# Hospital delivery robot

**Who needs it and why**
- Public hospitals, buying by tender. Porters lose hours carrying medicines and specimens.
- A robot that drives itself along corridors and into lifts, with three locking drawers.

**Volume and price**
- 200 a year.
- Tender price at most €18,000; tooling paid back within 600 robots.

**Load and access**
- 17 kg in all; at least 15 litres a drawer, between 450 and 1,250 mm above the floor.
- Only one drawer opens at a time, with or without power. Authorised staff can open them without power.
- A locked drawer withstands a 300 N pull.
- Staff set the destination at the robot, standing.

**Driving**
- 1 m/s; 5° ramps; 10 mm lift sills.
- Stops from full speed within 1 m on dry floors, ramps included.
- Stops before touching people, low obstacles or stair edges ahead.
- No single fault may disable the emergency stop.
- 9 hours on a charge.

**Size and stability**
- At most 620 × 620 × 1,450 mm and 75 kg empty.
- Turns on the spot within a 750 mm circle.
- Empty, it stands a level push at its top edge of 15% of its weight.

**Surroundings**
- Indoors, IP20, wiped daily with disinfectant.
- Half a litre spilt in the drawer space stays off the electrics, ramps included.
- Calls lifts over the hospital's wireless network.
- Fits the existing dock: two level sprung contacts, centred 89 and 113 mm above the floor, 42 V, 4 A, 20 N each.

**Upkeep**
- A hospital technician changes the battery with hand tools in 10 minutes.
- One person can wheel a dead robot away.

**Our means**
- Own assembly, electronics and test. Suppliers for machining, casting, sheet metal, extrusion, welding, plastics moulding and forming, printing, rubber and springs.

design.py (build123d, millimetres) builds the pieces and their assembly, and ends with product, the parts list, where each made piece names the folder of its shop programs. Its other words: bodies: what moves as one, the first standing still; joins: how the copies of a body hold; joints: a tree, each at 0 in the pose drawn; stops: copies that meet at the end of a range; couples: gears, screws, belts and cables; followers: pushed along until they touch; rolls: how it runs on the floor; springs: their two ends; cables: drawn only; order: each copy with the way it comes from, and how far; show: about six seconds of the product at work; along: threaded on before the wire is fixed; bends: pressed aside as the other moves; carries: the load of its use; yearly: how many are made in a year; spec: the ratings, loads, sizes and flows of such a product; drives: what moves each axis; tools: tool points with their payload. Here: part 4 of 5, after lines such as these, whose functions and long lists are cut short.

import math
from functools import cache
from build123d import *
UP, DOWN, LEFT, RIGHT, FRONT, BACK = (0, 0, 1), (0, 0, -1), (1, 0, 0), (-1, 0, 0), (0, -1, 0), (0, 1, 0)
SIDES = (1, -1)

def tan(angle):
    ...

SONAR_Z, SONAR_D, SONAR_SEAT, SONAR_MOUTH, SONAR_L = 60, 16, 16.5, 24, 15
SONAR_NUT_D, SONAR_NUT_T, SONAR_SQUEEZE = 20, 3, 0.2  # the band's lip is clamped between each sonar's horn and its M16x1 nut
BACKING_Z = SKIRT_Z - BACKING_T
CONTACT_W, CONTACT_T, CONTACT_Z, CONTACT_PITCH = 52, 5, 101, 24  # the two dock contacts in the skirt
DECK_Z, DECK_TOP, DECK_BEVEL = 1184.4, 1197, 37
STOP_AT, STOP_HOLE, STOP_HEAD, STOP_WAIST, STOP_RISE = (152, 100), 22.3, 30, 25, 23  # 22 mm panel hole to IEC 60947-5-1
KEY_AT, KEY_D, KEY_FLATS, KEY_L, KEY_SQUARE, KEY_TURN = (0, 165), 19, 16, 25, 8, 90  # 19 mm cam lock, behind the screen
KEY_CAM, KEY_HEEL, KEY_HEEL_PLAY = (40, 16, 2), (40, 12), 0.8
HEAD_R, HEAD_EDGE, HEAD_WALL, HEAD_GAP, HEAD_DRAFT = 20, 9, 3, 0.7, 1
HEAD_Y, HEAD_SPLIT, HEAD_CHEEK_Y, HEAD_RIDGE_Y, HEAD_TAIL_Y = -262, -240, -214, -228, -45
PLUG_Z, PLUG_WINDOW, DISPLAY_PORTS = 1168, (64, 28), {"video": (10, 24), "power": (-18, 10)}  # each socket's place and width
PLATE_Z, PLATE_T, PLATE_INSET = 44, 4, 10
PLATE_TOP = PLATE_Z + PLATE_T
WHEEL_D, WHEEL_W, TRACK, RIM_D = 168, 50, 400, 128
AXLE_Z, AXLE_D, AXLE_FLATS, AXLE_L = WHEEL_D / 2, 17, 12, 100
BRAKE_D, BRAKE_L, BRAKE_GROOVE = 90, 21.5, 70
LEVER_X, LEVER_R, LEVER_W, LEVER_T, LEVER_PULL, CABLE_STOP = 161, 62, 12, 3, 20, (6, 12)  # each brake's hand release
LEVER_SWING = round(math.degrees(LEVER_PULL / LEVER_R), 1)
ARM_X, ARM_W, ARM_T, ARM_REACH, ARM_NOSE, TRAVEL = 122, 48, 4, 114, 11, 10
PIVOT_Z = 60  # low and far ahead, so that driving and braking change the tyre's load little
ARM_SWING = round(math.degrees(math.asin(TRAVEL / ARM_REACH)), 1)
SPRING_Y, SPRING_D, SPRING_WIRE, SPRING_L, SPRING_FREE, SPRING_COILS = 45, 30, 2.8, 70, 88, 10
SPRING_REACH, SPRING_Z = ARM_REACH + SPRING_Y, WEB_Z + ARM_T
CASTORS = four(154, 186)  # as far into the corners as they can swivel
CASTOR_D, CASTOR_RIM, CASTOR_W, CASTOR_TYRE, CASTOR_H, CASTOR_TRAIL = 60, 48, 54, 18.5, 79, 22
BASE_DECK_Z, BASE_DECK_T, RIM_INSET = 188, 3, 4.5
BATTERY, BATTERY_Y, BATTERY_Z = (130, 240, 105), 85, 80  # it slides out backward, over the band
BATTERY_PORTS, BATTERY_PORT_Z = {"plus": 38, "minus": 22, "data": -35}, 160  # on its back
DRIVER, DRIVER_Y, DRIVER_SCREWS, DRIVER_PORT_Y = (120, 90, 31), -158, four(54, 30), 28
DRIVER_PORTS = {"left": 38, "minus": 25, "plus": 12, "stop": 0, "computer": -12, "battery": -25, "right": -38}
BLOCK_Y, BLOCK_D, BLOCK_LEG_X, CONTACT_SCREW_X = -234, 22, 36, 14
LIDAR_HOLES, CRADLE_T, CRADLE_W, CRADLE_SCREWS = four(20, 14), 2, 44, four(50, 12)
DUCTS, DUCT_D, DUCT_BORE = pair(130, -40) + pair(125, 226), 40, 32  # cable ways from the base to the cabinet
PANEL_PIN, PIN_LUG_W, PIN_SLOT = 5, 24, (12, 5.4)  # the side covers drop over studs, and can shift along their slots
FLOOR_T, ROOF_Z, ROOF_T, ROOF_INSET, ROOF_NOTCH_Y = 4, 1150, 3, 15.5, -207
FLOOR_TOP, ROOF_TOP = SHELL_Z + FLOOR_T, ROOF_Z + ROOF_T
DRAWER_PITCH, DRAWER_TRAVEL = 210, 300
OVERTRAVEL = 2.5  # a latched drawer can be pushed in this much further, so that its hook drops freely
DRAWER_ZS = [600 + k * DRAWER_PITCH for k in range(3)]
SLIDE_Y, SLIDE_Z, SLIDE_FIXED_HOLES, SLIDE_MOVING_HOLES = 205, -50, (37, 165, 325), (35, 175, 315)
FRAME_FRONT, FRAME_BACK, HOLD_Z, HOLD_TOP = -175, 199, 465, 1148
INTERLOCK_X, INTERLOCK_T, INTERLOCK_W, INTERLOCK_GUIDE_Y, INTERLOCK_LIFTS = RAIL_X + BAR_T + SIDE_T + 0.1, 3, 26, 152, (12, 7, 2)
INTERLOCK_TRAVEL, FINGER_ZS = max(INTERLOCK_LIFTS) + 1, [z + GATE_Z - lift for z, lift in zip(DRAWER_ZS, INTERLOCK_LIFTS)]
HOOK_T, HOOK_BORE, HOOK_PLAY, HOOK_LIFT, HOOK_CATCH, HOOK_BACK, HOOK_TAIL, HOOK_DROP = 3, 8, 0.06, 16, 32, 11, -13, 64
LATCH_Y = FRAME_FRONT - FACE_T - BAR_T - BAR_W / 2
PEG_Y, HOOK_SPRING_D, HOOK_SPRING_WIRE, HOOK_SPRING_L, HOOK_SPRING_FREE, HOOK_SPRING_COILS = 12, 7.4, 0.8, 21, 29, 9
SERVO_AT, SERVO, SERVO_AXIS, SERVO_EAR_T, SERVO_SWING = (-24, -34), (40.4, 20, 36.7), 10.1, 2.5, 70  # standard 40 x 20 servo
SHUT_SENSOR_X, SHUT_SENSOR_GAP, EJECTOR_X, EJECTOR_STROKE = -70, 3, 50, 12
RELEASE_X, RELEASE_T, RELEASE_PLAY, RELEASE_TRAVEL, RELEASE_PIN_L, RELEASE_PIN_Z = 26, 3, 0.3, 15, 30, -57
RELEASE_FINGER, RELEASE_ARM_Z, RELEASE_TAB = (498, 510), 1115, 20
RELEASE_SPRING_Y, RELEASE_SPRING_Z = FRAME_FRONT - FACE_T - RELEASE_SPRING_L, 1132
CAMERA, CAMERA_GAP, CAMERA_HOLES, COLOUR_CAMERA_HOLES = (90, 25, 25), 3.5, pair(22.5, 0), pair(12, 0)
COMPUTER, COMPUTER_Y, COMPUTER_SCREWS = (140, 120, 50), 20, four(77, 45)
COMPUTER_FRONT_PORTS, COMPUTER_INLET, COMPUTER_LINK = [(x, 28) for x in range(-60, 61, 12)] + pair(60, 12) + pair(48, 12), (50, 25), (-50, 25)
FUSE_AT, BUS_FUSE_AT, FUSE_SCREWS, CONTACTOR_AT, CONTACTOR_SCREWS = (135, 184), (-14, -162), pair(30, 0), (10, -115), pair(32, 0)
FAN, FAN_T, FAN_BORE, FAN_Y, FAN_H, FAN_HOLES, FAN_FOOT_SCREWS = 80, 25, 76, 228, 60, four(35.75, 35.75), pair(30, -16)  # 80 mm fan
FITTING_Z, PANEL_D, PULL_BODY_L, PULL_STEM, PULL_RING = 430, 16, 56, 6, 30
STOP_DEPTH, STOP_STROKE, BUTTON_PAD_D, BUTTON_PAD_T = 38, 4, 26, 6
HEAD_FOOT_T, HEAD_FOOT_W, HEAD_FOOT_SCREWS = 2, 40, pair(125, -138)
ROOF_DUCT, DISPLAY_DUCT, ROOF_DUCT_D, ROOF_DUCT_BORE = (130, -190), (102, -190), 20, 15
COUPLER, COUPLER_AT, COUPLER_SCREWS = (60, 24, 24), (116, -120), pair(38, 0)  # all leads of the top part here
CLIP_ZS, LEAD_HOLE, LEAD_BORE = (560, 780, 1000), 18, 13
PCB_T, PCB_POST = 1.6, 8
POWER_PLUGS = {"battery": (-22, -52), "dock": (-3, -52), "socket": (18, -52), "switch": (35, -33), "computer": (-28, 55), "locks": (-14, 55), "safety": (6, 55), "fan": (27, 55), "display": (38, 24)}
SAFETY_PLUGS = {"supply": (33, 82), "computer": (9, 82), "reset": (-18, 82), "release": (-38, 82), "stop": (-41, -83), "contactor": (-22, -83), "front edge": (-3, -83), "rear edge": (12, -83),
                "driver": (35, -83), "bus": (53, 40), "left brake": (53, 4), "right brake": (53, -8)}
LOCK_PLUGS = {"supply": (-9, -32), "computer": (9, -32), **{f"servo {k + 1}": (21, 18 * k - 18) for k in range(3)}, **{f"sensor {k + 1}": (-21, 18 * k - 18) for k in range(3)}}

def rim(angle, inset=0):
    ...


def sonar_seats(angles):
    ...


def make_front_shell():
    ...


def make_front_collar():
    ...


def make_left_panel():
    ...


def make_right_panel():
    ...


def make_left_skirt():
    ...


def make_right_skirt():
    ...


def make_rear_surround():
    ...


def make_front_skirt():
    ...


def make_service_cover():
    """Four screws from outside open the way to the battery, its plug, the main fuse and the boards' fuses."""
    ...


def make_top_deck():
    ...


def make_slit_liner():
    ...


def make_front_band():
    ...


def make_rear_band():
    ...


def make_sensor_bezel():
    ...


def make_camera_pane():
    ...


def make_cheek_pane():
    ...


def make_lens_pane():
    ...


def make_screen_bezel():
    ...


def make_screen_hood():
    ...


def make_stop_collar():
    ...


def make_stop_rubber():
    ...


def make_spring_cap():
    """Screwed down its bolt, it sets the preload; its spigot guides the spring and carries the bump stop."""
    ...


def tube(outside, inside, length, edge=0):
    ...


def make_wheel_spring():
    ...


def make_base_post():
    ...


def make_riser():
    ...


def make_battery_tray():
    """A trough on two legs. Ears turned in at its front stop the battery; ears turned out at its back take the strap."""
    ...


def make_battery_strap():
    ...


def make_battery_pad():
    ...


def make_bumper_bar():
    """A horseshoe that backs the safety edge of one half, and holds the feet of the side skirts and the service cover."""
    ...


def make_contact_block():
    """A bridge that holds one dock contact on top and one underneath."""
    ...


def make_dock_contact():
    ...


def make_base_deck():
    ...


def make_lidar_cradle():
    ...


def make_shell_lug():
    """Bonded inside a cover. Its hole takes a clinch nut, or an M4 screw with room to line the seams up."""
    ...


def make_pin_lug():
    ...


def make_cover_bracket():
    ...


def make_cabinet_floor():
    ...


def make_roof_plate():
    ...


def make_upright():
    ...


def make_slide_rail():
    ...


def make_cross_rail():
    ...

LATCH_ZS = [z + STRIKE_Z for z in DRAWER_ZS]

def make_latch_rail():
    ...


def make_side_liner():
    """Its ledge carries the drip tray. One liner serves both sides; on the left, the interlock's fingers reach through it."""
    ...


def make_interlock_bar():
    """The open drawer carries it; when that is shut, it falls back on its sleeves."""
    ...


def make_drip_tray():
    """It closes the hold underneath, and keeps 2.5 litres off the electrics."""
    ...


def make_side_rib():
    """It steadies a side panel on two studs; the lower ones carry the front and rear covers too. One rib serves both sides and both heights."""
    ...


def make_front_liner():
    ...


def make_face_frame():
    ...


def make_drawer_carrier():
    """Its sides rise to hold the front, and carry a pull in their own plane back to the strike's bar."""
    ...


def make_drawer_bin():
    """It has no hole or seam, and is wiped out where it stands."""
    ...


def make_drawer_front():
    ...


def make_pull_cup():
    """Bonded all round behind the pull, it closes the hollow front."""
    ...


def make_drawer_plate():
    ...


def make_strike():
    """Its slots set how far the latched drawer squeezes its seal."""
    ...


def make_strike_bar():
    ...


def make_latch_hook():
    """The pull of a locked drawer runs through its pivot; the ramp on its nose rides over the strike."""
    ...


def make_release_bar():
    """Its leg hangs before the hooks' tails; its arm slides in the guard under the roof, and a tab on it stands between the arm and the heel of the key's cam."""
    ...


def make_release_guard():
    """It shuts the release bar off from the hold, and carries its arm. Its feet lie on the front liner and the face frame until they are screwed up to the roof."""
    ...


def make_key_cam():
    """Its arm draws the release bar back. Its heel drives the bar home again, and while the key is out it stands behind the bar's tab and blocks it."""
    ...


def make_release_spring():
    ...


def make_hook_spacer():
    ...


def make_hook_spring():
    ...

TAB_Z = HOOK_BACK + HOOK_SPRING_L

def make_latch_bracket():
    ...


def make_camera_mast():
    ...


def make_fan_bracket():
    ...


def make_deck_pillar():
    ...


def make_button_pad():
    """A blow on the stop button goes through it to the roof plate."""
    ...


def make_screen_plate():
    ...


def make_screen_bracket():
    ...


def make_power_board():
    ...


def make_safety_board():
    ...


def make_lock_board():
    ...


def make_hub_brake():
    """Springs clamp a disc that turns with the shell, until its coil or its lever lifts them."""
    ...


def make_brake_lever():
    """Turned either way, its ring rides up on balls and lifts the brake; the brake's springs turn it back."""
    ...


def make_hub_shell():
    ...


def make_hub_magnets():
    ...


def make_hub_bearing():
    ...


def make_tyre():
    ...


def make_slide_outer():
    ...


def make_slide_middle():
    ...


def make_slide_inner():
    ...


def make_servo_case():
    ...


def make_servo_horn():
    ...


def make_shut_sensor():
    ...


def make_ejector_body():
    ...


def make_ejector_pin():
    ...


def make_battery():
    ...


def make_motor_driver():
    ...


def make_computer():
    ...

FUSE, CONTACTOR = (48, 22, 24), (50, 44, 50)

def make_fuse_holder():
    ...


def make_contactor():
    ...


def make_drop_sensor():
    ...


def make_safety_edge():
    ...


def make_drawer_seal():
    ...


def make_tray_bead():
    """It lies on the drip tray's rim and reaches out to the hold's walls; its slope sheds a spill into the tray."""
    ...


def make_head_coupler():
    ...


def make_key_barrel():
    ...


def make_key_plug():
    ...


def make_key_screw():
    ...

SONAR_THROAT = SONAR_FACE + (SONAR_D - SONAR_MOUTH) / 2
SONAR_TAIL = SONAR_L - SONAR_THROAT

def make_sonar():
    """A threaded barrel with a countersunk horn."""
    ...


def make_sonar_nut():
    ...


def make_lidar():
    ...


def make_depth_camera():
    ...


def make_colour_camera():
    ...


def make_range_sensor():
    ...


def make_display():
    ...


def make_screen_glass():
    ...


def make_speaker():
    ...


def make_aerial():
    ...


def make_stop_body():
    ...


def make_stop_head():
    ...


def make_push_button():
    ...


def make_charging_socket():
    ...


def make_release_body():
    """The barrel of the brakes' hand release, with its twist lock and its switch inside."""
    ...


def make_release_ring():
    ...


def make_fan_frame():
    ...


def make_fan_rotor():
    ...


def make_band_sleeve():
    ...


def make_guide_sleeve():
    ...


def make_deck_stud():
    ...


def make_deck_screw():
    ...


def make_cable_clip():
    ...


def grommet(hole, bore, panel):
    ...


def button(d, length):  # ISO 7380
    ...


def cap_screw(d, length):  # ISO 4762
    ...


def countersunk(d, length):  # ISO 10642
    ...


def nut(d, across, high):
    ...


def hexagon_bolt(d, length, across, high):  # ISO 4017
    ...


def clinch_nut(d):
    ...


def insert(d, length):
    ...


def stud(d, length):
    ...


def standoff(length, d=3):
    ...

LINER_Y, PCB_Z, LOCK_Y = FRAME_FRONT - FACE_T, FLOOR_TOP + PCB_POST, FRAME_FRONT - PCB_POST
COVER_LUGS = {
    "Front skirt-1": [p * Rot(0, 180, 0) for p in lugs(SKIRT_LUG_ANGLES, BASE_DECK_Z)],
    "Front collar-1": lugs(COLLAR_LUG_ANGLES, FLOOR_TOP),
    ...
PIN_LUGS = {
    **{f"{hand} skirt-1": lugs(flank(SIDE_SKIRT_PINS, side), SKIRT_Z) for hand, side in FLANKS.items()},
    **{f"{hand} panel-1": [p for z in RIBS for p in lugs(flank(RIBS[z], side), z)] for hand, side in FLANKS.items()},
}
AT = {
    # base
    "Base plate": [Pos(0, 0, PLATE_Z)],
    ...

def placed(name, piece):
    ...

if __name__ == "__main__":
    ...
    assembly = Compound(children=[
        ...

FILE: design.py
        *placed("Hub brake", make_hub_brake()),  # Hub brake
        *placed("Brake lever", make_brake_lever()),  # Brake lever
        *placed("Hub shell", make_hub_shell()),  # Hub shell
        *placed("Hub magnets", make_hub_magnets()),  # Hub magnets
        *placed("Hub bearing", make_hub_bearing()),  # Hub bearing
        *placed("Tyre", make_tyre()),  # Tyre
        *placed("Spring bolt", hexagon_bolt(10, 140, 16, 6.4)),  # Spring bolt
        *placed("Stop collar", make_stop_collar()),  # Stop collar
        *placed("Stop rubber", make_stop_rubber()),  # Stop rubber
        *placed("Wheel spring", make_wheel_spring()),  # Wheel spring
        *placed("Spring cap", make_spring_cap()),  # Spring cap
        *placed("Cap lock nut", nut(10, 16, 5)),  # Cap lock nut
        *placed("Battery tray", make_battery_tray()),  # Battery tray
        *placed("Tray nut", clinch_nut(4)),  # Tray nut
        *placed("Tray screw", button(4, 6)),  # Tray screw
        *placed("Battery", make_battery()),  # Battery
        *placed("Battery pad", make_battery_pad()),  # Battery pad
        *placed("Battery strap", make_battery_strap()),  # Battery strap
        *placed("Strap screw", button(4, 10)),  # Strap screw
        *placed("Motor driver", make_motor_driver()),  # Motor driver
        *placed("Driver screw", button(4, 8)),  # Driver screw
        *placed("Drop sensor", make_drop_sensor()),  # Drop sensor
        *placed("Drop sensor screw", button(3, 6)),  # Drop sensor screw
        *placed("Contact block", make_contact_block()),  # Contact block
        *placed("Block insert", insert(4, 8)),  # Block insert
        *placed("Dock contact", make_dock_contact()),  # Dock contact
        *placed("Contact screw", button(4, 12)),  # Contact screw
        *placed("Block screw", button(4, 12)),  # Block screw
        *placed("Front band", make_front_band()),  # Front band
        *placed("Rear band", make_rear_band()),  # Rear band
        *placed("Sonar", make_sonar()),  # Sonar
        *placed("Sonar nut", make_sonar_nut()),  # Sonar nut
        *placed("Bumper standoff", standoff(BACKING_Z - PLATE_Z, 4)),  # Bumper standoff
        *placed("Bumper bar", make_bumper_bar()),  # Bumper bar
        *placed("Safety edge", make_safety_edge()),  # Safety edge
        *placed("Bumper screw", button(4, 12)),  # Bumper screw
        *placed("Panel pin", stud(PANEL_PIN, 12)),  # Panel pin
        *placed("Cover bracket", make_cover_bracket()),  # Cover bracket
        *placed("Cover bracket nut", clinch_nut(4)),  # Cover bracket nut
        *placed("Cover bracket screw", button(4, 10)),  # Cover bracket screw
        *placed("Band sleeve", make_band_sleeve()),  # Band sleeve
        *placed("Band screw", button(4, 10)),  # Band screw
        *placed("Base post", make_base_post()),  # Base post
        *placed("Post screw", button(8, 20)),  # Post screw
        *placed("Base deck", make_base_deck()),  # Base deck
        *placed("Deck grommet", grommet(DUCT_D, DUCT_BORE, BASE_DECK_T)),  # Deck grommet
        *placed("Liner nut", clinch_nut(4)),  # Liner nut
        *placed("Lidar cradle", make_lidar_cradle()),  # Lidar cradle
        *placed("Cradle nut", clinch_nut(4)),  # Cradle nut
        *placed("Cradle screw", button(4, 8)),  # Cradle screw
        *placed("Lidar", make_lidar()),  # Lidar
        *placed("Lidar screw", button(3, 8)),  # Lidar screw
        *placed("Slit liner", make_slit_liner()),  # Slit liner
        *placed("Liner screw", button(4, 8)),  # Liner screw
        *placed("Riser", make_riser()),  # Riser
        *placed("Front skirt", make_front_skirt()),  # Front skirt
        *placed("Shell lug", make_shell_lug()),  # Shell lug
        *placed("Pin lug", make_pin_lug()),  # Pin lug
        *placed("Skirt nut", clinch_nut(4)),  # Skirt nut
        *placed("Skirt screw", button(4, 8)),  # Skirt screw
        *placed("Cabinet floor", make_cabinet_floor()),  # Cabinet floor
        *placed("Floor grommet", grommet(DUCT_D, DUCT_BORE, FLOOR_T)),  # Floor grommet
        *placed("Floor nut", clinch_nut(4)),  # Floor nut
        *placed("Floor standoff", standoff(FLOOR_T + PCB_POST)),  # Floor standoff
        *placed("Riser screw", cap_screw(8, 60)),  # Riser screw
        *placed("Upright", make_upright()),  # Upright
        *placed("Upright screw", button(6, 16)),  # Upright screw
        *placed("Computer", make_computer()),  # Computer
        *placed("Main fuse", make_fuse_holder()),  # Main fuse
        *placed("Bus fuse", make_fuse_holder()),  # Bus fuse
        *placed("Contactor", make_contactor()),  # Contactor
        *placed("Unit screw", button(4, 10)),  # Unit screw
        *placed("Power board", make_power_board()),  # Power board
        *placed("Safety board", make_safety_board()),  # Safety board
        *placed("Lock board", make_lock_board()),  # Lock board
        *placed("Lock standoff", standoff(PCB_POST)),  # Lock standoff
        *placed("Board screw", button(3, 6)),  # Board screw
        *placed("Fan bracket", make_fan_bracket()),  # Fan bracket
        *placed("Fan frame", make_fan_frame()),  # Fan frame
        *placed("Fan rotor", make_fan_rotor()),  # Fan rotor
        *placed("Fan nut", clinch_nut(4)),  # Fan nut
        *placed("Fan screw", button(4, 30)),  # Fan screw
        *placed("Camera mast", make_camera_mast()),  # Camera mast
        *placed("Mast standoff", standoff(30)),  # Mast standoff
        *placed("Depth camera", make_depth_camera()),  # Depth camera
        *placed("Colour camera", make_colour_camera()),  # Colour camera
        *placed("Camera screw", button(3, 6)),  # Camera screw
        *placed("Foot screw", button(4, 8)),  # Foot screw
        *placed("Side liner", make_side_liner()),  # Side liner
        *placed("Drip tray", make_drip_tray()),  # Drip tray
        *placed("Tray bead", make_tray_bead()),  # Tray bead
        *placed("Slide rail", make_slide_rail()),  # Slide rail
        *placed("Rail screw", countersunk(5, 20)),  # Rail screw
        *placed("Side rib", make_side_rib()),  # Side rib
        *placed("Rib pin", stud(PANEL_PIN, 10)),  # Rib pin
        *placed("Rib nut", clinch_nut(4)),  # Rib nut
        *placed("Rib screw", button(5, 10)),  # Rib screw
        *placed("Cable clip", make_cable_clip()),  # Cable clip
        *placed("Front liner", make_front_liner()),  # Front liner
        *placed("Cross rail", make_cross_rail()),  # Cross rail
        *placed("Cross screw", button(5, 25)),  # Cross screw
        *placed("Face frame", make_face_frame()),  # Face frame
        *placed("Face screw", button(5, 12)),  # Face screw
        *placed("Roof plate", make_roof_plate()),  # Roof plate
        *placed("Roof grommet", grommet(ROOF_DUCT_D, ROOF_DUCT_BORE, ROOF_T)),  # Roof grommet
        *placed("Roof nut", clinch_nut(4)),  # Roof nut
        *placed("Head coupler", make_head_coupler()),  # Head coupler
        *placed("Coupler screw", button(4, 10)),  # Coupler screw
        *placed("Latch rail", make_latch_rail()),  # Latch rail
        *placed("Latch rail screw", cap_screw(5, 35)),  # Latch rail screw
        *placed("Latch bracket", make_latch_bracket()),  # Latch bracket
        *placed("Latch screw", button(5, 12)),  # Latch screw
        *placed("Peg nut", clinch_nut(4)),  # Peg nut
        *placed("Peg screw", button(4, 12)),  # Peg screw
        *placed("Servo case", make_servo_case()),  # Servo case
        *placed("Servo horn", make_servo_horn()),  # Servo horn
        *placed("Servo screw", button(3, 10)),  # Servo screw
        *placed("Servo nut", nut(3, 5.5, 4)),  # Servo nut
        *placed("Hook spacer", make_hook_spacer()),  # Hook spacer
        *placed("Latch hook", make_latch_hook()),  # Latch hook
        *placed("Hook washer", tube(10, 5.3, 1)),  # Hook washer
        *placed("Hook screw", cap_screw(5, 30)),  # Hook screw
        *placed("Hook spring", make_hook_spring()),  # Hook spring
        *placed("Release bar", make_release_bar()),  # Release bar
        *placed("Release pin", standoff(RELEASE_PIN_L)),  # Release pin
        *placed("Release spring", make_release_spring()),  # Release spring
        *placed("Release guard", make_release_guard()),  # Release guard
        *placed("Guard nut", clinch_nut(4)),  # Guard nut
        *placed("Guard screw", button(4, 8)),  # Guard screw
        *placed("Interlock bar", make_interlock_bar()),  # Interlock bar
        *placed("Interlock sleeve", make_guide_sleeve()),  # Interlock sleeve
        *placed("Interlock screw", button(4, 12)),  # Interlock screw
        *placed("Key barrel", make_key_barrel()),  # Key barrel
        *placed("Key plug", make_key_plug()),  # Key plug
        *placed("Key cam", make_key_cam()),  # Key cam
        *placed("Key screw", make_key_screw()),  # Key screw
        *placed("Key nut", nut(KEY_D, 22, 3)),  # Key nut
        *placed("Shut sensor", make_shut_sensor()),  # Shut sensor
        *placed("Sensor nut", nut(8, 13, 4)),  # Sensor nut
        *placed("Ejector body", make_ejector_body()),  # Ejector body
        *placed("Ejector pin", make_ejector_pin()),  # Ejector pin
        *placed("Ejector nut", nut(12, 18, 6)),  # Ejector nut
        *placed("Slide outer", make_slide_outer()),  # Slide outer
        *placed("Slide middle", make_slide_middle()),  # Slide middle
        *placed("Slide inner", make_slide_inner()),  # Slide inner
        *placed("Slide screw", button(4, 8)),  # Slide screw
        *placed("Drawer carrier", make_drawer_carrier()),  # Drawer carrier
        *placed("Carrier nut", clinch_nut(4)),  # Carrier nut
        *placed("Carrier screw", button(4, 6)),  # Carrier screw
        *placed("Strike bar", make_strike_bar()),  # Strike bar
        *placed("Bar screw", button(4, 12)),  # Bar screw
        *placed("Strike", make_strike()),  # Strike
        *placed("Strike screw", button(4, 12)),  # Strike screw
        *placed("Drawer plate", make_drawer_plate()),  # Drawer plate
        *placed("Plate nut", clinch_nut(4)),  # Plate nut
        *placed("Plate screw", button(4, 6)),  # Plate screw
        *placed("Drawer seal", make_drawer_seal()),  # Drawer seal
        *placed("Drawer front", make_drawer_front()),  # Drawer front
        *placed("Pull cup", make_pull_cup()),  # Pull cup
        *placed("Drawer bin", make_drawer_bin()),  # Drawer bin
        *placed("Front shell", make_front_shell()),  # Front shell
        *placed("Front collar", make_front_collar()),  # Front collar
        *placed("Left panel", make_left_panel()),  # Left panel
        *placed("Right panel", make_right_panel()),  # Right panel
        *placed("Left skirt", make_left_skirt()),  # Left skirt
        *placed("Right skirt", make_right_skirt()),  # Right skirt
        *placed("Service cover", make_service_cover()),  # Service cover
        *placed("Service screw", button(4, 10)),  # Service screw
        *placed("Rear surround", make_rear_surround()),  # Rear surround
        *placed("Cover screw", button(4, 10)),  # Cover screw
        *placed("Sensor bezel", make_sensor_bezel()),  # Sensor bezel
        *placed("Bezel screw", button(3, 8)),  # Bezel screw
        *placed("Camera pane", make_camera_pane()),  # Camera pane
        *placed("Cheek pane", make_cheek_pane()),  # Cheek pane
        *placed("Lens pane", make_lens_pane()),  # Lens pane
        *placed("Range sensor", make_range_sensor()),  # Range sensor
        *placed("Power button", make_push_button()),  # Power button
        *placed("Button nut", nut(PANEL_D, 19, 3)),  # Button nut
        *placed("Reset button", make_push_button()),  # Reset button
        *placed("Reset nut", nut(PANEL_D, 19, 3)),  # Reset nut
        *placed("Release body", make_release_body()),  # Release body
        *placed("Release ring", make_release_ring()),  # Release ring
        *placed("Release nut", nut(PANEL_D, 19, 3)),  # Release nut
        *placed("Charging socket", make_charging_socket()),  # Charging socket
        *placed("Socket nut", nut(PANEL_D, 19, 3)),  # Socket nut
        *placed("Top deck", make_top_deck()),  # Top deck
        *placed("Bracket stud", stud(4, 12)),  # Bracket stud
        *placed("Deck stud", make_deck_stud()),  # Deck stud
        *placed("Deck pillar", make_deck_pillar()),  # Deck pillar
        *placed("Button pad", make_button_pad()),  # Button pad
        *placed("Pillar sleeve", make_guide_sleeve()),  # Pillar sleeve
        *placed("Pillar screw", button(4, 12)),  # Pillar screw
        *placed("Deck screw", make_deck_screw()),  # Deck screw
        *placed("Aerial", make_aerial()),  # Aerial
        *placed("Stop body", make_stop_body()),  # Stop body
        *placed("Stop head", make_stop_head()),  # Stop head
        *placed("Stop nut", nut(22, 27, 5)),  # Stop nut
        *placed("Screen bezel", make_screen_bezel()),  # Screen bezel
        *placed("Screen hood", make_screen_hood()),  # Screen hood
        *placed("Screen plate", make_screen_plate()),  # Screen plate
        *placed("Screen nut", clinch_nut(4)),  # Screen nut
        *placed("Speaker grommet", grommet(LEAD_HOLE, LEAD_BORE, HEAD_FOOT_T)),  # Speaker grommet
        *placed("Display", make_display()),  # Display
        *placed("Screen glass", make_screen_glass()),  # Screen glass
        *placed("Speaker", make_speaker()),  # Speaker
        *placed("Bezel insert", insert(3, 6)),  # Bezel insert
        *placed("Screen screw", button(3, 8)),  # Screen screw
        *placed("Hood insert", insert(4, 8)),  # Hood insert
        *placed("Screen bracket", make_screen_bracket()),  # Screen bracket
        *placed("Bracket screw", button(4, 8)),  # Bracket screw
        *placed("Head screw", button(4, 12)),  # Head screw
    ])


# ---------------------------------------------------------------- what the pieces are

WHITE, DARK, BLACK, SOFT_BLACK = "#f3f4f4 plastic", "#3a3e42 plastic", "#17191b plastic", "black rubber"
STEEL, SHEET_ALUMINIUM, BAR_ALUMINIUM = "mild steel S235", "aluminium 5052-H32", "aluminium 6061-T6"
MADE = [
    ("PC-ABS", WHITE, ["Front shell", "Front collar", "Left panel", "Right panel", "Rear surround", "Front skirt", "Left skirt", "Right skirt", "Service cover", "Drawer front"]),
    ("PC-ABS", DARK, ["Top deck"]),
    ("ABS", BLACK, ["Slit liner"]),
    ("ABS", "#d5dadd plastic", ["Drawer bin", "Drip tray", "Pull cup"]),
    ("TPU", "#42474d plastic", ["Front band", "Rear band"]),
    ("PC-ABS", BLACK, ["Screen bezel", "Screen hood"]),
    ("ABS", "#2c3035 plastic", ["Sensor bezel"]),
    ("PA12", BLACK, ["Contact block"]),
    ("acrylic", "#14171a smoked clear plastic", ["Camera pane", "Cheek pane", "Lens pane"]),
    (STEEL, "black paint", ["Base plate", "Castor seat", "Left support", "Right support", "Swing arm"]),
    ("steel DC01", "zinc steel", ["Battery strap", "Lidar cradle", "Latch bracket", "Camera mast", "Fan bracket", "Screen bracket", "Key cam"]),
    ("free-cutting steel 11SMnPb30", "zinc steel", ["Stop collar"]),
    ("steel C45", "blackened steel", ["Pivot pin"]),
    (STEEL, "zinc steel", ["Latch hook", "Interlock bar"]),
    ("stainless steel 304", "stainless steel", ["Strike"]),
    ("spring steel", "blackened steel", ["Wheel spring", "Hook spring", "Release spring"]),
    ("brass C360", "brass", ["Hook spacer"]),
    ("copper", "nickel", ["Dock contact"]),
    (SHEET_ALUMINIUM, "black paint", ["Cabinet floor"]),
    (SHEET_ALUMINIUM, "aluminium", ["Base deck", "Roof plate", "Side liner", "Front liner", "Face frame", "Drawer carrier", "Drawer plate", "Screen plate", "Side rib", "Battery tray", "Bumper bar", "Release bar", "Release guard", "Pin lug"]),
    (BAR_ALUMINIUM, "aluminium", ["Axle clamp", "Axle cap", "Spring cap", "Base post", "Riser", "Strike bar", "Deck pillar", "Upright", "Slide rail", "Cross rail", "Latch rail"]),
    ("aluminium 6063-T6", "aluminium", ["Shell lug", "Cover bracket"]),
    ("rubber NR", SOFT_BLACK, ["Stop rubber", "Button pad"]),
    ("foam", "dark grey foam", ["Battery pad"]),
    ("FR4", "green plastic", ["Power board", "Safety board", "Lock board"]),
]
# Screws that have no lock nut are bought with a nylon locking patch. Clinch nuts, studs and standoffs are drawn without their undercuts
STANDARD = {
    "CLINCH M4": ["Tray nut", "Liner nut", "Cradle nut", "Skirt nut", "Floor nut", "Fan nut", "Roof nut", "Peg nut", "Carrier nut", "Plate nut", "Screen nut", "Rib nut", "Cover bracket nut", "Guard nut"],
    "DIN6799 8": ["Pivot clip"],
    "INSERT M3x6": ["Bezel insert"],
    "INSERT M4x8": ["Block insert", "Hood insert"],
    "ISO10511 M3": ["Servo nut"],
    "ISO10511 M4": ["Castor nut"],
    "ISO7040 M6": ["Seat nut", "Support nut"],
    "ISO10642 M5x20": ["Rail screw"],
    "ISO4017 M10x140": ["Spring bolt"],
    "ISO4035 M10": ["Cap lock nut"],
    "ISO4035 M12x1": ["Ejector nut"],
    "ISO4035 M8x1": ["Sensor nut"],
    "ISO4762 M5x30": ["Hook screw"],
    "ISO4762 M5x35": ["Latch rail screw"],
    "ISO4762 M6x40": ["Clamp screw"],
    "ISO4762 M8x60": ["Riser screw"],
    "ISO7089 M5": ["Hook washer"],
    "ISO7380 M3x10": ["Servo screw"],
    "ISO7380 M3x6": ["Drop sensor screw", "Board screw", "Camera screw"],
    "ISO7380 M3x8": ["Lidar screw", "Bezel screw", "Screen screw"],
    "ISO7380 M4x10": ["Band screw", "Unit screw", "Cover screw", "Strap screw", "Cover bracket screw", "Service screw", "Coupler screw"],
    "ISO7380 M4x12": ["Castor screw", "Contact screw", "Block screw", "Peg screw", "Bar screw", "Strike screw", "Pillar screw", "Interlock screw", "Head screw", "Bumper screw"],
    "ISO7380 M4x30": ["Fan screw"],
    "ISO7380 M4x6": ["Tray screw", "Carrier screw", "Plate screw"],
    "ISO7380 M4x8": ["Driver screw", "Cradle screw", "Liner screw", "Skirt screw", "Foot screw", "Slide screw", "Bracket screw", "Guard screw"],
    "ISO7380 M5x10": ["Rib screw"],
    "ISO7380 M5x12": ["Face screw", "Latch screw"],
    "ISO7380 M5x25": ["Cross screw"],
    "ISO7380 M6x16": ["Seat screw", "Support screw", "Upright screw"],
    "ISO7380 M8x20": ["Post screw"],
    "STANDOFF M3x12": ["Floor standoff"],
    "STANDOFF M3x30": ["Mast standoff", "Release pin"],
    "STANDOFF M3x8": ["Lock standoff"],
    "STANDOFF M4x27": ["Bumper standoff"],
    "STUD M4x12": ["Bracket stud"],
    "STUD M5x10": ["Rib pin"],
    "STUD M5x12": ["Panel pin"],
}
BLACK_SCREWS = ["Bezel screw", "Liner screw", "Skirt screw", "Cradle screw", "Screen screw", "Upright screw", "Floor nut", "Band screw"]


def unit(bought, material, finish, grams, *threads):
    return {"bought": bought, "material": material, "finish": finish, "grams": grams, **({"threads": list(threads)} if threads else {})}


def thread(male, d, pitch, z0, z1, x=0, y=0):
    return {"male": male, "d": d, "pitch": pitch, "from": [x, y, z0], "to": [x, y, z1]}


HUB_MOTOR = "brushless hub motor 168 x 50, 36 V, 15 pole pairs, 6.5 N m rated, 18 peak, 1024-line encoder and Hall sensors, IP65, with spring-applied brake 4 N m, 36 V 10 W, and hand release lever"
CASTOR = "swivel castor with two 60 mm wheels on non-marking rubber tyres, 75 Shore A, 42 mm top plate and ball race, for 50 kg"
SLIDE = "ball-bearing drawer slide 35 x 350, opens 300, 25 kg"
LATCH_SERVO = "servo 40 x 20 with single-arm horn, 5 V, metal gears, 1 N m"
EJECTOR = "spring push-out plunger M12x1, 12 mm stroke, 6 N"
CAM_LOCK = "quarter-turn key lock M19x1, 25 long, with 8 mm square and cam screw, key comes out locked only, keyed alike"
RESET = "reset push button, momentary, 16 mm barrel, 1 changeover"
RELEASE = "twist-to-lock pull control for two Bowden cables, 20 mm stroke, folding ring, 16 mm barrel, with switch 2 NC"
GUIDE = "flanged spacer 4.3 x 6 x 3.2, flange 10"
STOP_BUTTON = "emergency stop button 22 mm, low 30 mm head, twist release, 2 NC"
BUTTON, SOCKET, AXIAL_FAN = "power push button, latching, 16 mm barrel, 48 V 5 A", "panel charging socket 16 mm, 2 poles, 42 V 5 A", "axial fan 80 x 80 x 25, 12 V 2 W, 64 m3/h"
UNITS = {
    "Hub stator": unit(HUB_MOTOR, "steel", "steel", 1450),
    "Hub winding": unit(HUB_MOTOR, "copper", "copper", 700),
    "Hub encoder": unit(HUB_MOTOR, "FR4", "green plastic", 20),
    "Hub brake": unit(HUB_MOTOR, "steel", "zinc steel", 620),
    "Brake lever": unit(HUB_MOTOR, "steel", "zinc steel", 58),
    "Hub shell": unit(HUB_MOTOR, "aluminium", "aluminium", 1300),
    "Hub magnets": unit(HUB_MOTOR, "steel", "nickel", 180),
    "Hub bearing": unit(HUB_MOTOR, "steel", "steel", 65),
    "Tyre": unit(HUB_MOTOR, "rubber", SOFT_BLACK, 800),
    "Castor plate": unit(CASTOR, "zinc steel", "zinc steel", 57),
    "Castor hood": unit(CASTOR, "pa6", BLACK, 41),
    "Castor wheel": unit(CASTOR, "pa6", DARK, 18),
    "Castor tyre": unit(CASTOR, "rubber", "dark grey rubber", 20),
    "Pivot bush": unit("flanged plain bush 10 x 12 x 7, flange 18, plastic", "filled pa6 with solid lubricant", DARK, 0.6),
    "Battery": unit("lithium-ion battery pack 36 V 23 Ah with protection board, thermistor and CAN", "abs", "#24456e plastic", 5000),
    "Motor driver": unit("two-channel hub motor servo driver 24-48 V, 2 x 15 A, 30 A peak, CAN, encoder outputs, inputs for quick stop, both directions and creep", "aluminium", "black paint", 430),
    "Drop sensor": unit("infrared drop sensor 12 V, RS-485", "abs", BLACK, 8),
    "Safety edge": unit("miniature safety edge 5 x 10, 930 long, four-wire, self-adhesive, trips at 10 N and 1.5 mm, 6 mm overtravel", "rubber", SOFT_BLACK, 40),
    "Drawer seal": unit("self-adhesive silicone lip seal 7 x 6, lip 0.5, 1.15 m", "silicone", "grey rubber", 16),
    "Tray bead": unit("elastic hybrid adhesive sealant, 6 ml", "rubber", "grey rubber", 9),
    "Screen glass": unit("toughened cover glass 280 x 162 x 1.1", "glass", "clear", 124),
    "Head coupler": unit("multi-way coupler, keyed: video, USB, 2 coaxial and 6 signal poles", "pa6", "grey plastic", 45),
    "Key barrel": unit(CAM_LOCK, "zinc", "chrome", 24.8, thread(True, KEY_D, 1, -KEY_L, 0)),
    "Key plug": unit(CAM_LOCK, "zinc", "chrome", 18, thread(False, 4, 0.7, -KEY_L - KEY_CAM[2], 9 - KEY_L - KEY_CAM[2])),
    "Key screw": unit(CAM_LOCK, "steel", "zinc steel", 2.3, thread(True, 4, 0.7, 0, -7)),
    "Key nut": unit(CAM_LOCK, "steel", "zinc steel", 3.2, thread(False, KEY_D, 1, 0, 3)),
    "Band sleeve": unit("flanged spacer 4.3 x 6 x 4, flange 12", "steel", "blackened steel", 1.2),
    "Interlock sleeve": unit(GUIDE, "steel", "zinc steel", 0.8),
    "Pillar sleeve": unit(GUIDE, "steel", "zinc steel", 0.8),
    "Deck stud": unit("bonding stud M4 x 10 on a perforated head of 23", "steel", "zinc steel", 5, thread(True, 4, 0.7, HEAD_FOOT_T, HEAD_FOOT_T + 10)),
    "Deck screw": unit("security button screw M4 x 12, hexagon socket with pin", "steel", "zinc steel", 1.6, thread(True, 4, 0.7, 0, -12)),
    "Cable clip": unit("adhesive cable clip 20 x 20 for a bundle of 15", "pa6", "white plastic", 1.3),
    "Speaker grommet": unit("open rubber grommet, hole 18, bore 13, groove 2", "rubber", SOFT_BLACK, 1.2),
    "Sonar": unit("ultrasonic range sensor M16x1 with countersunk horn, 40 kHz, 12 V, RS-485", "abs", BLACK, 8, thread(True, SONAR_D, 1, -SONAR_TAIL, SONAR_THROAT)),

    "Sonar nut": unit("slotted round panel nut M16x1, 20 wide, 3 thick, brass", "brass", "nickel", 3, thread(False, SONAR_D, 1, 0, SONAR_NUT_T)),
    "Lidar": unit("planar lidar 270 degrees, 10 m, 12 V 4 W", "pc", BLACK, 250, *(thread(False, 3, 0.5, 0, 8, *p) for p in LIDAR_HOLES)),
    "Deck grommet": unit("open rubber grommet, hole 40, bore 32, groove 3", "rubber", SOFT_BLACK, 6),
    "Floor grommet": unit("open rubber grommet, hole 40, bore 32, groove 4", "rubber", SOFT_BLACK, 7),
    "Roof grommet": unit("open rubber grommet, hole 20, bore 15, groove 3", "rubber", SOFT_BLACK, 2),
    "Computer": unit("fanless embedded computer 12 V 15 W with wireless LAN, CAN and inertial sensor", "aluminium", "dark grey paint", 1100),
    "Main fuse": unit("bolt-down fuse holder with fuse 30 A 58 V", "pa6", "red plastic", 45),
    "Bus fuse": unit("bolt-down fuse holder with fuse 2 A 58 V", "pa6", "grey plastic", 45),
    "Contactor": unit("DC contactor 50 A 48 V with mirror contact, coil 12 V 4 W", "pa6", BLACK, 200),
    "Fan frame": unit(AXIAL_FAN, "pbt, glass-filled", BLACK, 44),
    "Fan rotor": unit(AXIAL_FAN, "pbt, glass-filled", DARK, 30),
    "Depth camera": unit("stereo depth camera 90 x 25 x 25, USB 5 V 2 W", "aluminium", "black paint", 72, *(thread(False, 3, 0.5, 0, 6, *p) for p in CAMERA_HOLES)),
    "Colour camera": unit("wide-angle colour camera, USB 5 V 1 W", "aluminium", "black paint", 20, *(thread(False, 3, 0.5, 0, 6, *p) for p in COLOUR_CAMERA_HOLES)),
    "Range sensor": unit("time-of-flight range sensor strip, USB 5 V", "abs", BLACK, 5),
    "Servo case": unit(LATCH_SERVO, "pa6, glass-filled", BLACK, 52),
    "Servo horn": unit(LATCH_SERVO, "pom", "white plastic", 3),
    "Shut sensor": unit("inductive proximity sensor M8x1, 4 mm range on all metals, NPN, 5 V", "brass", "nickel", 15, thread(True, 8, 1, -15, 21)),
    "Ejector body": unit(EJECTOR, "steel", "zinc steel", 22, thread(True, 12, 1, -25, 11)),
    "Ejector pin": unit(EJECTOR, "pom", "white plastic", 2),
    "Slide outer": unit(SLIDE, "zinc steel", "zinc steel", 130),
    "Slide middle": unit(SLIDE, "zinc steel", "zinc steel", 122),
    "Slide inner": unit(SLIDE, "zinc steel", "zinc steel", 98),
    "Power button": unit(BUTTON, "stainless steel", "stainless steel", 14, thread(True, PANEL_D, 1, -12, 0)),
    "Button nut": unit(BUTTON, "brass", "nickel", 2, thread(False, PANEL_D, 1, 0, 3)),
    "Reset button": unit(RESET, "stainless steel", "stainless steel", 14, thread(True, PANEL_D, 1, -12, 0)),
    "Reset nut": unit(RESET, "brass", "nickel", 2, thread(False, PANEL_D, 1, 0, 3)),
    "Release body": unit(RELEASE, "zinc", "nickel", 55, thread(True, PANEL_D, 1, -12, 0)),
    "Release ring": unit(RELEASE, "steel", "yellow paint", 20),
    "Release nut": unit(RELEASE, "brass", "nickel", 2, thread(False, PANEL_D, 1, 0, 3)),
    "Charging socket": unit(SOCKET, "zinc", "nickel", 14, thread(True, PANEL_D, 1, -12, 0)),
    "Socket nut": unit(SOCKET, "brass", "nickel", 2, thread(False, PANEL_D, 1, 0, 3)),
    "Aerial": unit("adhesive wireless LAN aerial 2.4 and 5 GHz", "FR4", BLACK, 4),
    "Stop body": unit(STOP_BUTTON, "pa6", BLACK, 30, thread(True, 22, 1.5, -13, 0)),
    "Stop head": unit(STOP_BUTTON, "pa6", "#c0281e plastic", 9),
    "Stop nut": unit(STOP_BUTTON, "pa6", "grey plastic", 4, thread(False, 22, 1.5, 0, 5)),
    "Display": unit("touch display 10.1 inch, 1280 x 800, 12 V 6 W, with amplifier", "glass", "#31495a plastic", 520),
    "Speaker": unit("loudspeaker 40 mm, 8 ohm, 1 W", "steel", BLACK, 9),
}
PIECES = {
    **{name: {"folder": name.lower().replace(" ", "_"), "material": material, "finish": finish} for material, finish, names in MADE for name in names},
    **{name: {"bought": size, **({"finish": "blackened steel"} if name in BLACK_SCREWS else {})} for size, names in STANDARD.items() for name in names},
    **UNITS,
}


def all_of(*names):
    return [f"{name}-{k + 1}" for name in names for k in range(len(AT[name]))]


def share(k, parts, *names):
    """The k-th of so many equal shares of the copies: those of one side, one castor or one drawer."""
    return [copy for name in names for copy in all_of(name)[k * len(AT[name]) // parts:(k + 1) * len(AT[name]) // parts]]


def place_of(copy):
    name, _, number = copy.rpartition("-")
    return AT[name][int(number) - 1]


def copies_at(name, places):
    return [copy for copy, place in zip(all_of(name), AT[name]) if any(place is p for p in places)]


def lugs_of(cover):
    return copies_at("Shell lug", COVER_LUGS[cover]) + copies_at("Pin lug", PIN_LUGS.get(cover, ()))


def joined(copies, to, how):
    return [[copy, to, how] for copy in copies]


# ---------------------------------------------------------------- what moves

SIDE_NAMES = ("left", "right")
BODIES, JOINTS, STOPS, FOLLOWERS, COUPLES, SPRING_ENDS, DRIVES = {"frame": ["Base plate-1"]}, [], [], [], [], [], []
# "press" on clinch parts means that the sheet flows into their undercut, and on inserts that they are melted in
JOINS = [
    *joined(all_of("Tray nut"), "Battery tray-1", "press"), *[[a, b, "glue"] for a, b in zip(all_of("Safety edge"), all_of("Bumper bar"))],
    *[join for k in range(2) for join in joined(share(k, 2, "Panel pin"), f"Bumper bar-{k + 1}", "press") + joined(share(k, 2, "Rib nut"), f"Side rib-{2 * k + 1}", "press")],
    *[[a, b, "press"] for a, b in zip(all_of("Cover bracket nut"), all_of("Cover bracket"))],
    *joined(all_of("Side liner", "Tray bead"), "Drip tray-1", "glue"), *joined(all_of("Release pin"), "Release bar-1", "press"),
    *[join for k in range(4) for join in joined(share(k, 4, "Rib pin"), f"Side rib-{k + 1}", "press")],
    *joined(all_of("Cable clip"), "Front liner-1", "glue"), *joined(all_of("Button pad"), "Roof plate-1", "glue"),
    *joined(all_of("Bumper standoff"), "Base plate-1", "press"), *joined(all_of("Block insert"), "Contact block-1", "press"),
    *joined(all_of("Guard nut"), "Release guard-1", "press"), *joined(all_of("Battery pad"), "Battery strap-1", "glue"),
    *joined(all_of("Liner nut"), "Base deck-1", "press"), *joined(all_of("Cradle nut"), "Lidar cradle-1", "press"),
    *[[a, b, "press"] for a, b in zip(all_of("Skirt nut"), all_of("Shell lug"))],
    *[join for cover in COVER_LUGS for join in joined(lugs_of(cover), cover, "glue")],
    *joined(all_of("Floor nut", "Floor standoff"), "Cabinet floor-1", "press"), *joined(all_of("Fan nut"), "Fan bracket-1", "press"),
    *joined(all_of("Mast standoff"), "Camera mast-1", "press"), *joined(all_of("Lock standoff"), "Front liner-1", "press"), *joined(all_of("Roof nut"), "Roof plate-1", "press"),
    *[[a, b, "press"] for a, b in zip(all_of("Peg nut"), all_of("Latch bracket"))],
    *joined(all_of("Front collar", "Camera pane", "Cheek pane", "Lens pane"), "Sensor bezel-1", "glue"), *[[a, b, "glue"] for a, b in zip(all_of("Range sensor"), all_of("Cheek pane"))],
    *joined(all_of("Aerial", "Deck stud"), "Top deck-1", "glue"), *joined(all_of("Bracket stud"), "Screen bracket-1", "press"),
    *joined(all_of("Display", "Screen glass"), "Screen bezel-1", "glue"), *joined(all_of("Bezel insert"), "Screen bezel-1", "press"),
    *joined(all_of("Speaker"), "Screen hood-1", "glue"), *joined(all_of("Hood insert"), "Screen hood-1", "press"), *joined(all_of("Screen nut"), "Screen plate-1", "press"),
]
# The band's lip gives 2 mm to trip the safety edge, and 6 mm more while the robot stops; it has no joint here
BODIES["stop button"], BODIES["fan"] = ["Stop head-1"], ["Fan rotor-1"]
JOINTS += [{"name": "stop button", "type": "slide", "on": "frame", "moves": "stop button", "at": [*STOP_AT, DECK_TOP], "axis": UP, "range": [-STOP_STROKE, 0], "holds_by": ["Stop body-1", "Stop head-1"]},
           {"name": "fan", "type": "hinge", "on": "frame", "moves": "fan", "at": [0, FAN_Y, FLOOR_TOP + FAN_H], "axis": BACK}]
BODIES["key"], BODIES["release bar"] = all_of("Key plug", "Key cam", "Key screw"), all_of("Release bar", "Release pin")
JOINTS += [{"name": "key", "type": "hinge", "on": "frame", "moves": "key", "at": [*KEY_AT, DECK_TOP], "axis": UP, "range": [0, KEY_TURN], "holds_by": ["Key barrel-1", "Key plug-1"]},
           {"name": "release bar", "type": "slide", "on": "frame", "moves": "release bar", "at": [RELEASE_X, FRAME_FRONT, RELEASE_ARM_Z], "axis": BACK, "range": [0, RELEASE_TRAVEL]}]
FOLLOWERS.append({"joint": "release bar", "between": ["Release bar-1", "Key cam-1"], "pushed": True})
SPRING_ENDS.append({"copy": "Release spring-1", "from": ["frame", [RELEASE_X, LINER_Y, RELEASE_SPRING_Z]], "to": ["release bar", [RELEASE_X, RELEASE_SPRING_Y, RELEASE_SPRING_Z]]})
STOPS += [{"joint": "release bar", "at": at, "between": ["Release bar-1", "Roof plate-1"]} for at in (0, RELEASE_TRAVEL)]
BODIES["interlock"], BODIES["brake release"], RING = all_of("Interlock bar"), all_of("Release ring"), Plane(AT["Release ring"][0])
JOINTS += [{"name": "interlock", "type": "slide", "on": "frame", "moves": "interlock", "at": [INTERLOCK_X, INTERLOCK_GUIDE_Y, DRAWER_ZS[1] + SLIDE_Z], "axis": UP, "range": [0, INTERLOCK_TRAVEL], "holds_by": "load"},
           {"name": "brake release", "type": "slide", "on": "frame", "moves": "brake release", "at": list(RING.origin), "axis": list(RING.z_dir), "range": [0, LEVER_PULL], "holds_by": ["Release body-1", "Release ring-1"]}]
FOLLOWERS.append({"joint": "interlock", "between": all_of("Interlock bar", "Drawer carrier"), "pushed": True})
STOPS += [{"joint": "interlock", "at": at, "between": ["Interlock bar-1", "Interlock sleeve-2"]} for at in (0, INTERLOCK_TRAVEL)]
WHEEL_SPEED = round(math.degrees(1000 / (WHEEL_D / 2)))  # 1 m/s
for k, (s, side) in enumerate(zip(SIDES, SIDE_NAMES)):
    arm, wheel, lever, n = f"{side} arm", f"{side} wheel", f"{side} brake lever", k + 1
    BODIES[arm] = share(k, 2, "Swing arm", "Pivot bush", "Axle clamp", "Axle cap", "Clamp screw", "Hub stator", "Hub winding", "Hub encoder", "Hub brake")
    BODIES[wheel], BODIES[lever] = share(k, 2, "Hub shell", "Hub magnets", "Hub bearing", "Tyre"), share(k, 2, "Brake lever")
    JOINTS += [{"name": f"{side} suspension", "type": "hinge", "on": "frame", "moves": arm, "at": [s * ARM_X, -ARM_REACH, PIVOT_Z], "axis": LEFT, "range": [-ARM_SWING, ARM_SWING]},
               {"name": wheel, "type": "hinge", "on": arm, "moves": wheel, "at": [s * TRACK / 2, 0, AXLE_Z], "axis": LEFT},
               {"name": lever, "type": "hinge", "on": arm, "moves": lever, "at": [s * LEVER_X, 0, AXLE_Z], "axis": RIGHT, "range": [0, LEVER_SWING]}]
    COUPLES.append({"follows": lever, "drive": "brake release", "ratio": LEVER_SWING / LEVER_PULL, "cable": True})
    STOPS += [{"joint": f"{side} suspension", "at": at, "between": [f"Swing arm-{n}", f"Stop rubber-{rubber}"]} for at, rubber in ((-ARM_SWING, n), (ARM_SWING, n + 2))]
    SPRING_ENDS.append({"copy": f"Wheel spring-{n}", "from": ["frame", [s * ARM_X, SPRING_Y, SPRING_Z + SPRING_L]], "to": [arm, [s * ARM_X, SPRING_Y, SPRING_Z]]})
    DRIVES.append({"joint": wheel, "by": [f"Hub stator-{n}", f"Hub shell-{n}"], "rated": 6.5, "peak": 18, "speed": WHEEL_SPEED, "brake": True})
    JOINS += [*joined(share(k, 2, "Pivot bush"), f"Swing arm-{n}", "press"), [f"Stop rubber-{n}", f"Stop collar-{n}", "glue"], [f"Stop rubber-{n + 2}", f"Spring cap-{n}", "glue"]]
for k, (x, y) in enumerate(CASTORS):
    swivel = f"castor swivel {k + 1}"
    BODIES[swivel] = share(k, 4, "Castor hood")
    JOINTS.append({"name": swivel, "type": "hinge", "on": "frame", "moves": swivel, "at": [x, y, CASTOR_H], "axis": UP})
    for n in (2 * k + 1, 2 * k + 2):
        BODIES[f"castor wheel {n}"] = [f"Castor wheel-{n}", f"Castor tyre-{n}"]
        JOINTS.append({"name": f"castor wheel {n}", "type": "hinge", "on": swivel, "moves": f"castor wheel {n}", "at": [x, y + CASTOR_TRAIL, CASTOR_D / 2], "axis": LEFT})
for k, (z, latch_z) in enumerate(zip(DRAWER_ZS, LATCH_ZS)):
    n = k + 1
    slide, twin, drawer, hook, servo, ejector = (f"{word} {n}" for word in ("left slide", "right slide", "drawer", "latch", "servo", "ejector"))
    BODIES[slide], BODIES[twin] = ([copy] for copy in share(k, 3, "Slide middle"))
    BODIES[hook], BODIES[servo], BODIES[ejector] = (share(k, 3, name) for name in ("Latch hook", "Servo horn", "Ejector pin"))
    BODIES[drawer] = share(k, 3, "Drawer carrier", "Slide inner", "Carrier nut", "Carrier screw", "Strike bar", "Bar screw", "Strike", "Strike screw", "Drawer plate", "Plate nut", "Plate screw", "Drawer seal", "Drawer front", "Pull cup", "Drawer bin")
    # The balls draw both middle members along at half the drawer's speed; here each stage is a joint of its own
    runs = {"type": "slide", "at": [0, SLIDE_Y, z + SLIDE_Z], "axis": BACK, "range": [0, DRAWER_TRAVEL / 2], "after": {servo: SERVO_SWING}}
    JOINTS += [{"name": servo, "type": "hinge", "on": "frame", "moves": servo, "at": [0, LATCH_Y + SERVO_AT[0], latch_z + SERVO_AT[1]], "axis": LEFT, "range": [0, SERVO_SWING]},
               {"name": hook, "type": "hinge", "on": "frame", "moves": hook, "at": [0, LATCH_Y, latch_z], "axis": LEFT, "range": [0, HOOK_LIFT]},
               {"name": slide, "on": "frame", "moves": slide, **runs}, {"name": drawer, "on": slide, "moves": drawer, **runs, "range": [-OVERTRAVEL, DRAWER_TRAVEL / 2 - OVERTRAVEL]},
               {"name": twin, "on": "frame", "moves": twin, **runs, "after": {servo: SERVO_SWING, slide: DRAWER_TRAVEL / 2}},
               {"name": ejector, "type": "slide", "on": "frame", "moves": ejector, "at": [EJECTOR_X, FRAME_FRONT, z + SLIDE_Z], "axis": BACK, "range": [-OVERTRAVEL, EJECTOR_STROKE - OVERTRAVEL]}]
    FOLLOWERS += [{"joint": hook, "between": [f"Latch hook-{n}", f"Servo horn-{n}", f"Release pin-{n}"], "toward": -1}, {"joint": ejector, "between": [f"Ejector pin-{n}", f"Drawer carrier-{n}"], "toward": 1}]
    STOPS.append({"joint": hook, "at": HOOK_LIFT, "between": [f"Latch hook-{n}", "Front liner-1"]})
    SPRING_ENDS.append({"copy": f"Hook spring-{n}", "from": ["frame", [0, LATCH_Y + PEG_Y, latch_z + TAB_Z]], "to": [hook, [0, LATCH_Y + PEG_Y, latch_z + HOOK_BACK]]})
    DRIVES.append({"joint": servo, "by": [f"Servo case-{n}", f"Servo horn-{n}"], "rated": 0.3, "peak": 0.8, "speed": 300})
    JOINS += [*joined(share(k, 3, "Carrier nut"), f"Drawer carrier-{n}", "press"), *joined(share(k, 3, "Plate nut"), f"Drawer plate-{n}", "press"),
              *joined(share(k, 3, "Drawer seal", "Drawer front"), f"Drawer plate-{n}", "glue"),
              [f"Pull cup-{n}", f"Drawer front-{n}", "glue"], [f"Drawer bin-{n}", f"Drawer carrier-{n}", "glue"]]

# ---------------------------------------------------------------- cables
#
# Rails
#   36 V drive   battery and its two-pole plug, 30 A main fuse, contactor, motor driver, and back to the battery; single cores of 4 mm2
#   36 V tap     from the driver's side of the contactor by a short link of 4 mm2 to the 2 A bus fuse, and on to the safety board's precharge and read-back
#   36 V logic   from the main fuse to the power board, fused at 5 A and switched by the power button, and back to the battery
#   36 V 2 A     from there to the safety board, 0.9 A used: both brakes, the precharge, and its own 12 V for relays and contactor coil
#   12 V 3 A     power board U1, 2.5 A used: computer, and through it lidar, sonars, drop sensors and USB 5 V for cameras and range sensors
#   12 V 1.2 A   power board U2, 0.7 A used: display and fan
#   5 V 2 A      power board U3: lock board, fused and clamped there; shut sensors and servos, one at a time
#   42 V 4 A     dock contacts or charging socket, a blocking diode each, back to the battery
# Drives and inputs
#   hub motors         motor driver; three phases, Hall sensors and encoder in one lead through the axle; CAN to the computer. Backward, the driver
#                      allows 0.1 m/s, which stops within 5 mm; the safety board counts both encoders and drops the stop channels above that
#   brakes             safety board, a lead each, through a contact of each stop channel and a transistor, read back on both sides. They hold whenever
#                      they have no current: after a stop, at rest, switched off or with a blown fuse. Together they give 95 N, against 73 N loaded on 5 degrees
#   brake release      needs no power: pulled with about 40 N and twisted, the ring holds both brakes open by Bowden cables. Its switch opens both stop channels
#   latch servos       lock board, which also reads the shut sensors; RS-485 to the computer. Without power, the key lifts all three hooks
#   stop button        two NC channels to the safety board. Either one opens the driver's quick-stop input at once, and the motors brake at up to 1.5 m/s2 and 130 N,
#                      which lifts no castor on a ramp; a second later contactor and brakes drop
#   reset button       arms the channels as it is let go, and only if all four channel relays and the contactor had dropped
#   safety edges       four wires each, and an input and a bridge each; a touch or a break opens the quick-stop input. To creep clear, only the touched edge
#                      is bridged, for 4 s at most, and its bridge bars the driver from going that way
#   contactor          closes once the driver is precharged; its mirror contact lies in the reset loop, and the driver's voltage is read back
#   sonars             four buses, one for each corner, through that corner's drop sensor to the computer. With lidar and cameras they stop the robot before a touch
#   drop sensors       a last guard at creeping speed, ahead and behind; the camera in the recess's brow looks down at the floor a metre ahead
#   battery            reports its charge by CAN, through the driver
# On each board no two plugs are alike in series and poles, but for those of the two brakes, of the three servos and of the three shut sensors.
# A lead to a board, sensor, switch or motor is one sheath with all its cores, and ends in a keyed plug that isn't drawn


def lead(d, *corners, finish=SOFT_BLACK, start="frame", bend=6):
    """A cable of diameter d along straight runs, rounded at each corner by so many diameters."""
    points = [Vector(p) for p in corners]
    runs = [b - a for a, b in zip(points, points[1:])]
    ways = [run.normalized() for run in runs]
    needs = [0, *(tan(a.get_angle(b) / 2) for a, b in zip(ways, ways[1:])), 0]
    radii = [0.95 * run.length / (a + b) for run, a, b in zip(runs, needs, needs[1:])]
    through = [[start, points[0], ways[0]]]
    for k in range(1, len(runs)):
        back = needs[k] * min(radii[k - 1], radii[k], bend * d)
        through += [["frame", points[k] - ways[k - 1] * back, ways[k - 1]], ["frame", points[k] + ways[k] * back, ways[k]]]
    through.append(["frame", points[-1], ways[-1]])
    if start != "frame":
        del through[1]  # the first bend hangs free, as slack
    return {"d": d, "finish": finish, "through": [[body, [round(v, 2) for v in p], [round(v, 3) for v in way]] for body, p, way in through]}


def wires(d, apart, *corners, colours=("red plastic", SOFT_BLACK)):
    """The single wires of one lead, side by side."""
    return [lead(d, *(Vector(p) + Vector(apart) * (k - (len(colours) - 1) / 2) for p in corners), finish=colour) for k, colour in enumerate(colours)]


def plug(board, plugs, name, rise):
    """The end of a lead that comes down on a board's plug from rise above it."""
    return [(AT[board][0] * Pos(*plugs[name], PCB_T + z)).position for z in (rise, 0)]


def power(name, rise=40):
    return plug("Power board", POWER_PLUGS, name, rise)


def safety(name, rise=40):
    return plug("Safety board", SAFETY_PLUGS, name, rise)


def locks(name, rise=26):
    return plug("Lock board", LOCK_PLUGS, name, rise)


def port(x, z, side=-1, out=32):
    """The end of a lead at the computer's front or back."""
    return [(x, COMPUTER_Y + side * (COMPUTER[1] / 2 + y), FLOOR_TOP + z) for y in (out, 0)]


def from_above(x, z, high, out=32):
    return [(x, COMPUTER_Y - COMPUTER[1] / 2 - out, high), *port(x, z, out=out)]


def duct(s, x, y, low, high):
    return [(s * (DUCTS[0][0] + x), DUCTS[0][1] + y, z) for z in (low, high)]


def stud_of(at, size, s, high):
    return [(at[0] + s * size[0] / 4, at[1], z) for z in (high, FLOOR_TOP + size[2] + 6)]


def on_driver(name, high):
    return [(DRIVER_PORTS[name], DRIVER_Y + DRIVER_PORT_Y, z) for z in (high, PLATE_TOP + DRIVER[2])]


def off_battery(name, out, rise=0):
    return [(BATTERY_PORTS[name], BATTERY_Y + BATTERY[1] / 2 + y, BATTERY_PORT_Z + rise) for y in (0, out)]


def rear_duct(x, y, low, high, s=1):
    return [(s * (DUCTS[2][0] + x), DUCTS[2][1] + y, z) for z in (low, high)]


def from_coupler(x, y, low):
    """From the coupler down through a grommet in the roof, and through the clips on the front liner."""
    return [(x, COUPLER_AT[1] - COUPLER[1] / 2, PLUG_Z), *[(x, ROOF_DUCT[1] + y, z) for z in (PLUG_Z, low)]]


def loop(x, *corners):
    """From the coupler in a loop on the roof, long enough to lift the top off and pull its plug."""
    return [(*p, PLUG_Z) for p in ((x, COUPLER_AT[1] + COUPLER[1] / 2), *corners)]


def behind(place, *depths, y=0):
    return [(place * Pos(0, y, -depth)).position for depth in depths]


def bowden(s, side, *corners):
    """Sheath and wire from one brake's cable stop, up through a rear duct, to the hand release."""
    x, z, end = s * LEVER_X, AXLE_Z + LEVER_R, AT["Release body"][0] * Pos(3 * s, 0, 0)
    sheath = lead(5, (x, BRAKE_D / 2, z), (x, 130, z), *rear_duct(8, -4, z - 10, 340, s), *corners, *behind(end, PULL_BODY_L + 70, PULL_BODY_L), start=f"{side} arm", bend=12)
    nipple, stem = [f"{side} brake lever", [x, LEVER_W / 2, z], BACK], ["brake release", list(*behind(AT["Release ring"][0], PULL_BODY_L - 10)), list(RING.z_dir)]
    return [sheath, {"d": 1.5, "finish": "stainless steel", "through": [nipple, *sheath["through"], stem]}]


def sonar_bus(angles, drop):
    """From sonar to sonar round one corner, and from the first of them to that corner's drop sensor."""
    seats, (x, y), s, t = sonar_seats(angles), drop, math.copysign(1, drop[0]), math.copysign(1, drop[1])
    links = [lead(2.5, *behind(a, SONAR_TAIL, SONAR_LANE, y=5), *[(*rim(angle + (next_angle - angle) * part, SONAR_LANE), SONAR_Z + 6) for part in (0.35, 0.65)], *behind(b, SONAR_LANE, SONAR_TAIL, y=5), finish=GREY)
             for a, b, angle, next_angle in zip(seats, seats[1:], angles, angles[1:])]
    return [*links, lead(2.5, *behind(seats[0], SONAR_TAIL, SONAR_LANE, y=2), (s * 98, t * 240, 65), (x + s * 18, y, 63), (x + s * 7, y, 62), finish=GREY)]


ORANGE, RED, GREY, BLUE = "orange plastic", "red plastic", "grey plastic", "blue plastic"
DISPLAY_BACK = HEAD_Y + HEAD_WALL + 14
SONAR_LANE = SONAR_TAIL + 9  # the bus runs between the band and the castors' seats
CABLES = [
    lead(5, *off_battery("plus", 21), *rear_duct(0, 0, BATTERY_PORT_Z, 305), *stud_of(FUSE_AT, FUSE, 1, 305), finish=RED),
    lead(5, *stud_of(FUSE_AT, FUSE, -1, 325)[::-1], *stud_of(CONTACTOR_AT, CONTACTOR, 1, 325), finish=RED),
    lead(5, *stud_of(CONTACTOR_AT, CONTACTOR, -1, 350)[::-1], *duct(1, -8, -6, 155, 350)[::-1], (100, -95, 155), (30, -85, 155), *on_driver("plus", 155), finish=RED),
    lead(5, *[(x, y - 4, z) for x, y, z in stud_of(CONTACTOR_AT, CONTACTOR, -1, 308)[::-1]], *stud_of(BUS_FUSE_AT, FUSE, 1, 308), finish=RED),
    lead(2.5, *stud_of(BUS_FUSE_AT, FUSE, -1, 332)[::-1], *safety("bus", 92), finish=RED),
    lead(5, *off_battery("minus", 32, -3), (104, 237, 148), (104, 150, 148), (78, 100, 148), (78, -60, 140), *on_driver("minus", 140)),
    lead(3.5, *[(x + 3, y - 3, z) for x, y, z in stud_of(FUSE_AT, FUSE, -1, 295)[::-1]], *[p + (2, 0, 0) for p in power("battery", 55)], finish=RED),
    lead(3.5, *off_battery("minus", 28, 4), *rear_duct(-7, 7, BATTERY_PORT_Z + 4, 285), (100, 160, 285), *[p - (2, 0, 0) for p in power("battery", 45)]),
    lead(3, *off_battery("data", 24), (-100, 229, 150), (-100, 150, 150), (-76, 100, 150), (-76, -60, 130), *on_driver("battery", 130), finish=GREY),
    lead(4.5, *safety("driver", 50)[::-1], *duct(-1, 11, -3, 152, 290)[::-1], (-90, -88, 152), *on_driver("stop", 152), finish="yellow plastic"),
    *[lead(3, (0, BLOCK_Y + BLOCK_D / 2 + 2, CONTACT_Z + t * CONTACT_PITCH / 2), (0, -195, CONTACT_Z + t * CONTACT_PITCH / 2), (141, -125, 166 + 2 * t), *duct(1, 11, -3 + 2 * t, 166 + 2 * t, 268 + 2 * t), *power("dock", 28 + 2 * t), finish=colour)
      for t, colour in ((1, RED), (-1, SOFT_BLACK))],
    lead(5, *behind(AT["Charging socket"][0], 22, 62), *power("socket", 90), finish=RED),
    lead(3, *behind(AT["Power button"][0], 22, 62), *power("switch", 110)),
    lead(4, *behind(AT["Reset button"][0], 22, 62), *safety("reset", 110), finish=BLUE),
    lead(4, *behind(AT["Release body"][0], PULL_BODY_L, PULL_BODY_L + 24, y=-5), *safety("release", 100), finish="yellow plastic"),
    *bowden(1, "left", (40, 110, FITTING_Z)), *bowden(-1, "right", (-130, 130, FITTING_Z)),
    lead(4, *power("computer", 32)[::-1], *port(*COMPUTER_INLET, 1), finish=RED),
    lead(3, *power("safety", 56)[::-1], *safety("supply", 56), finish=RED),
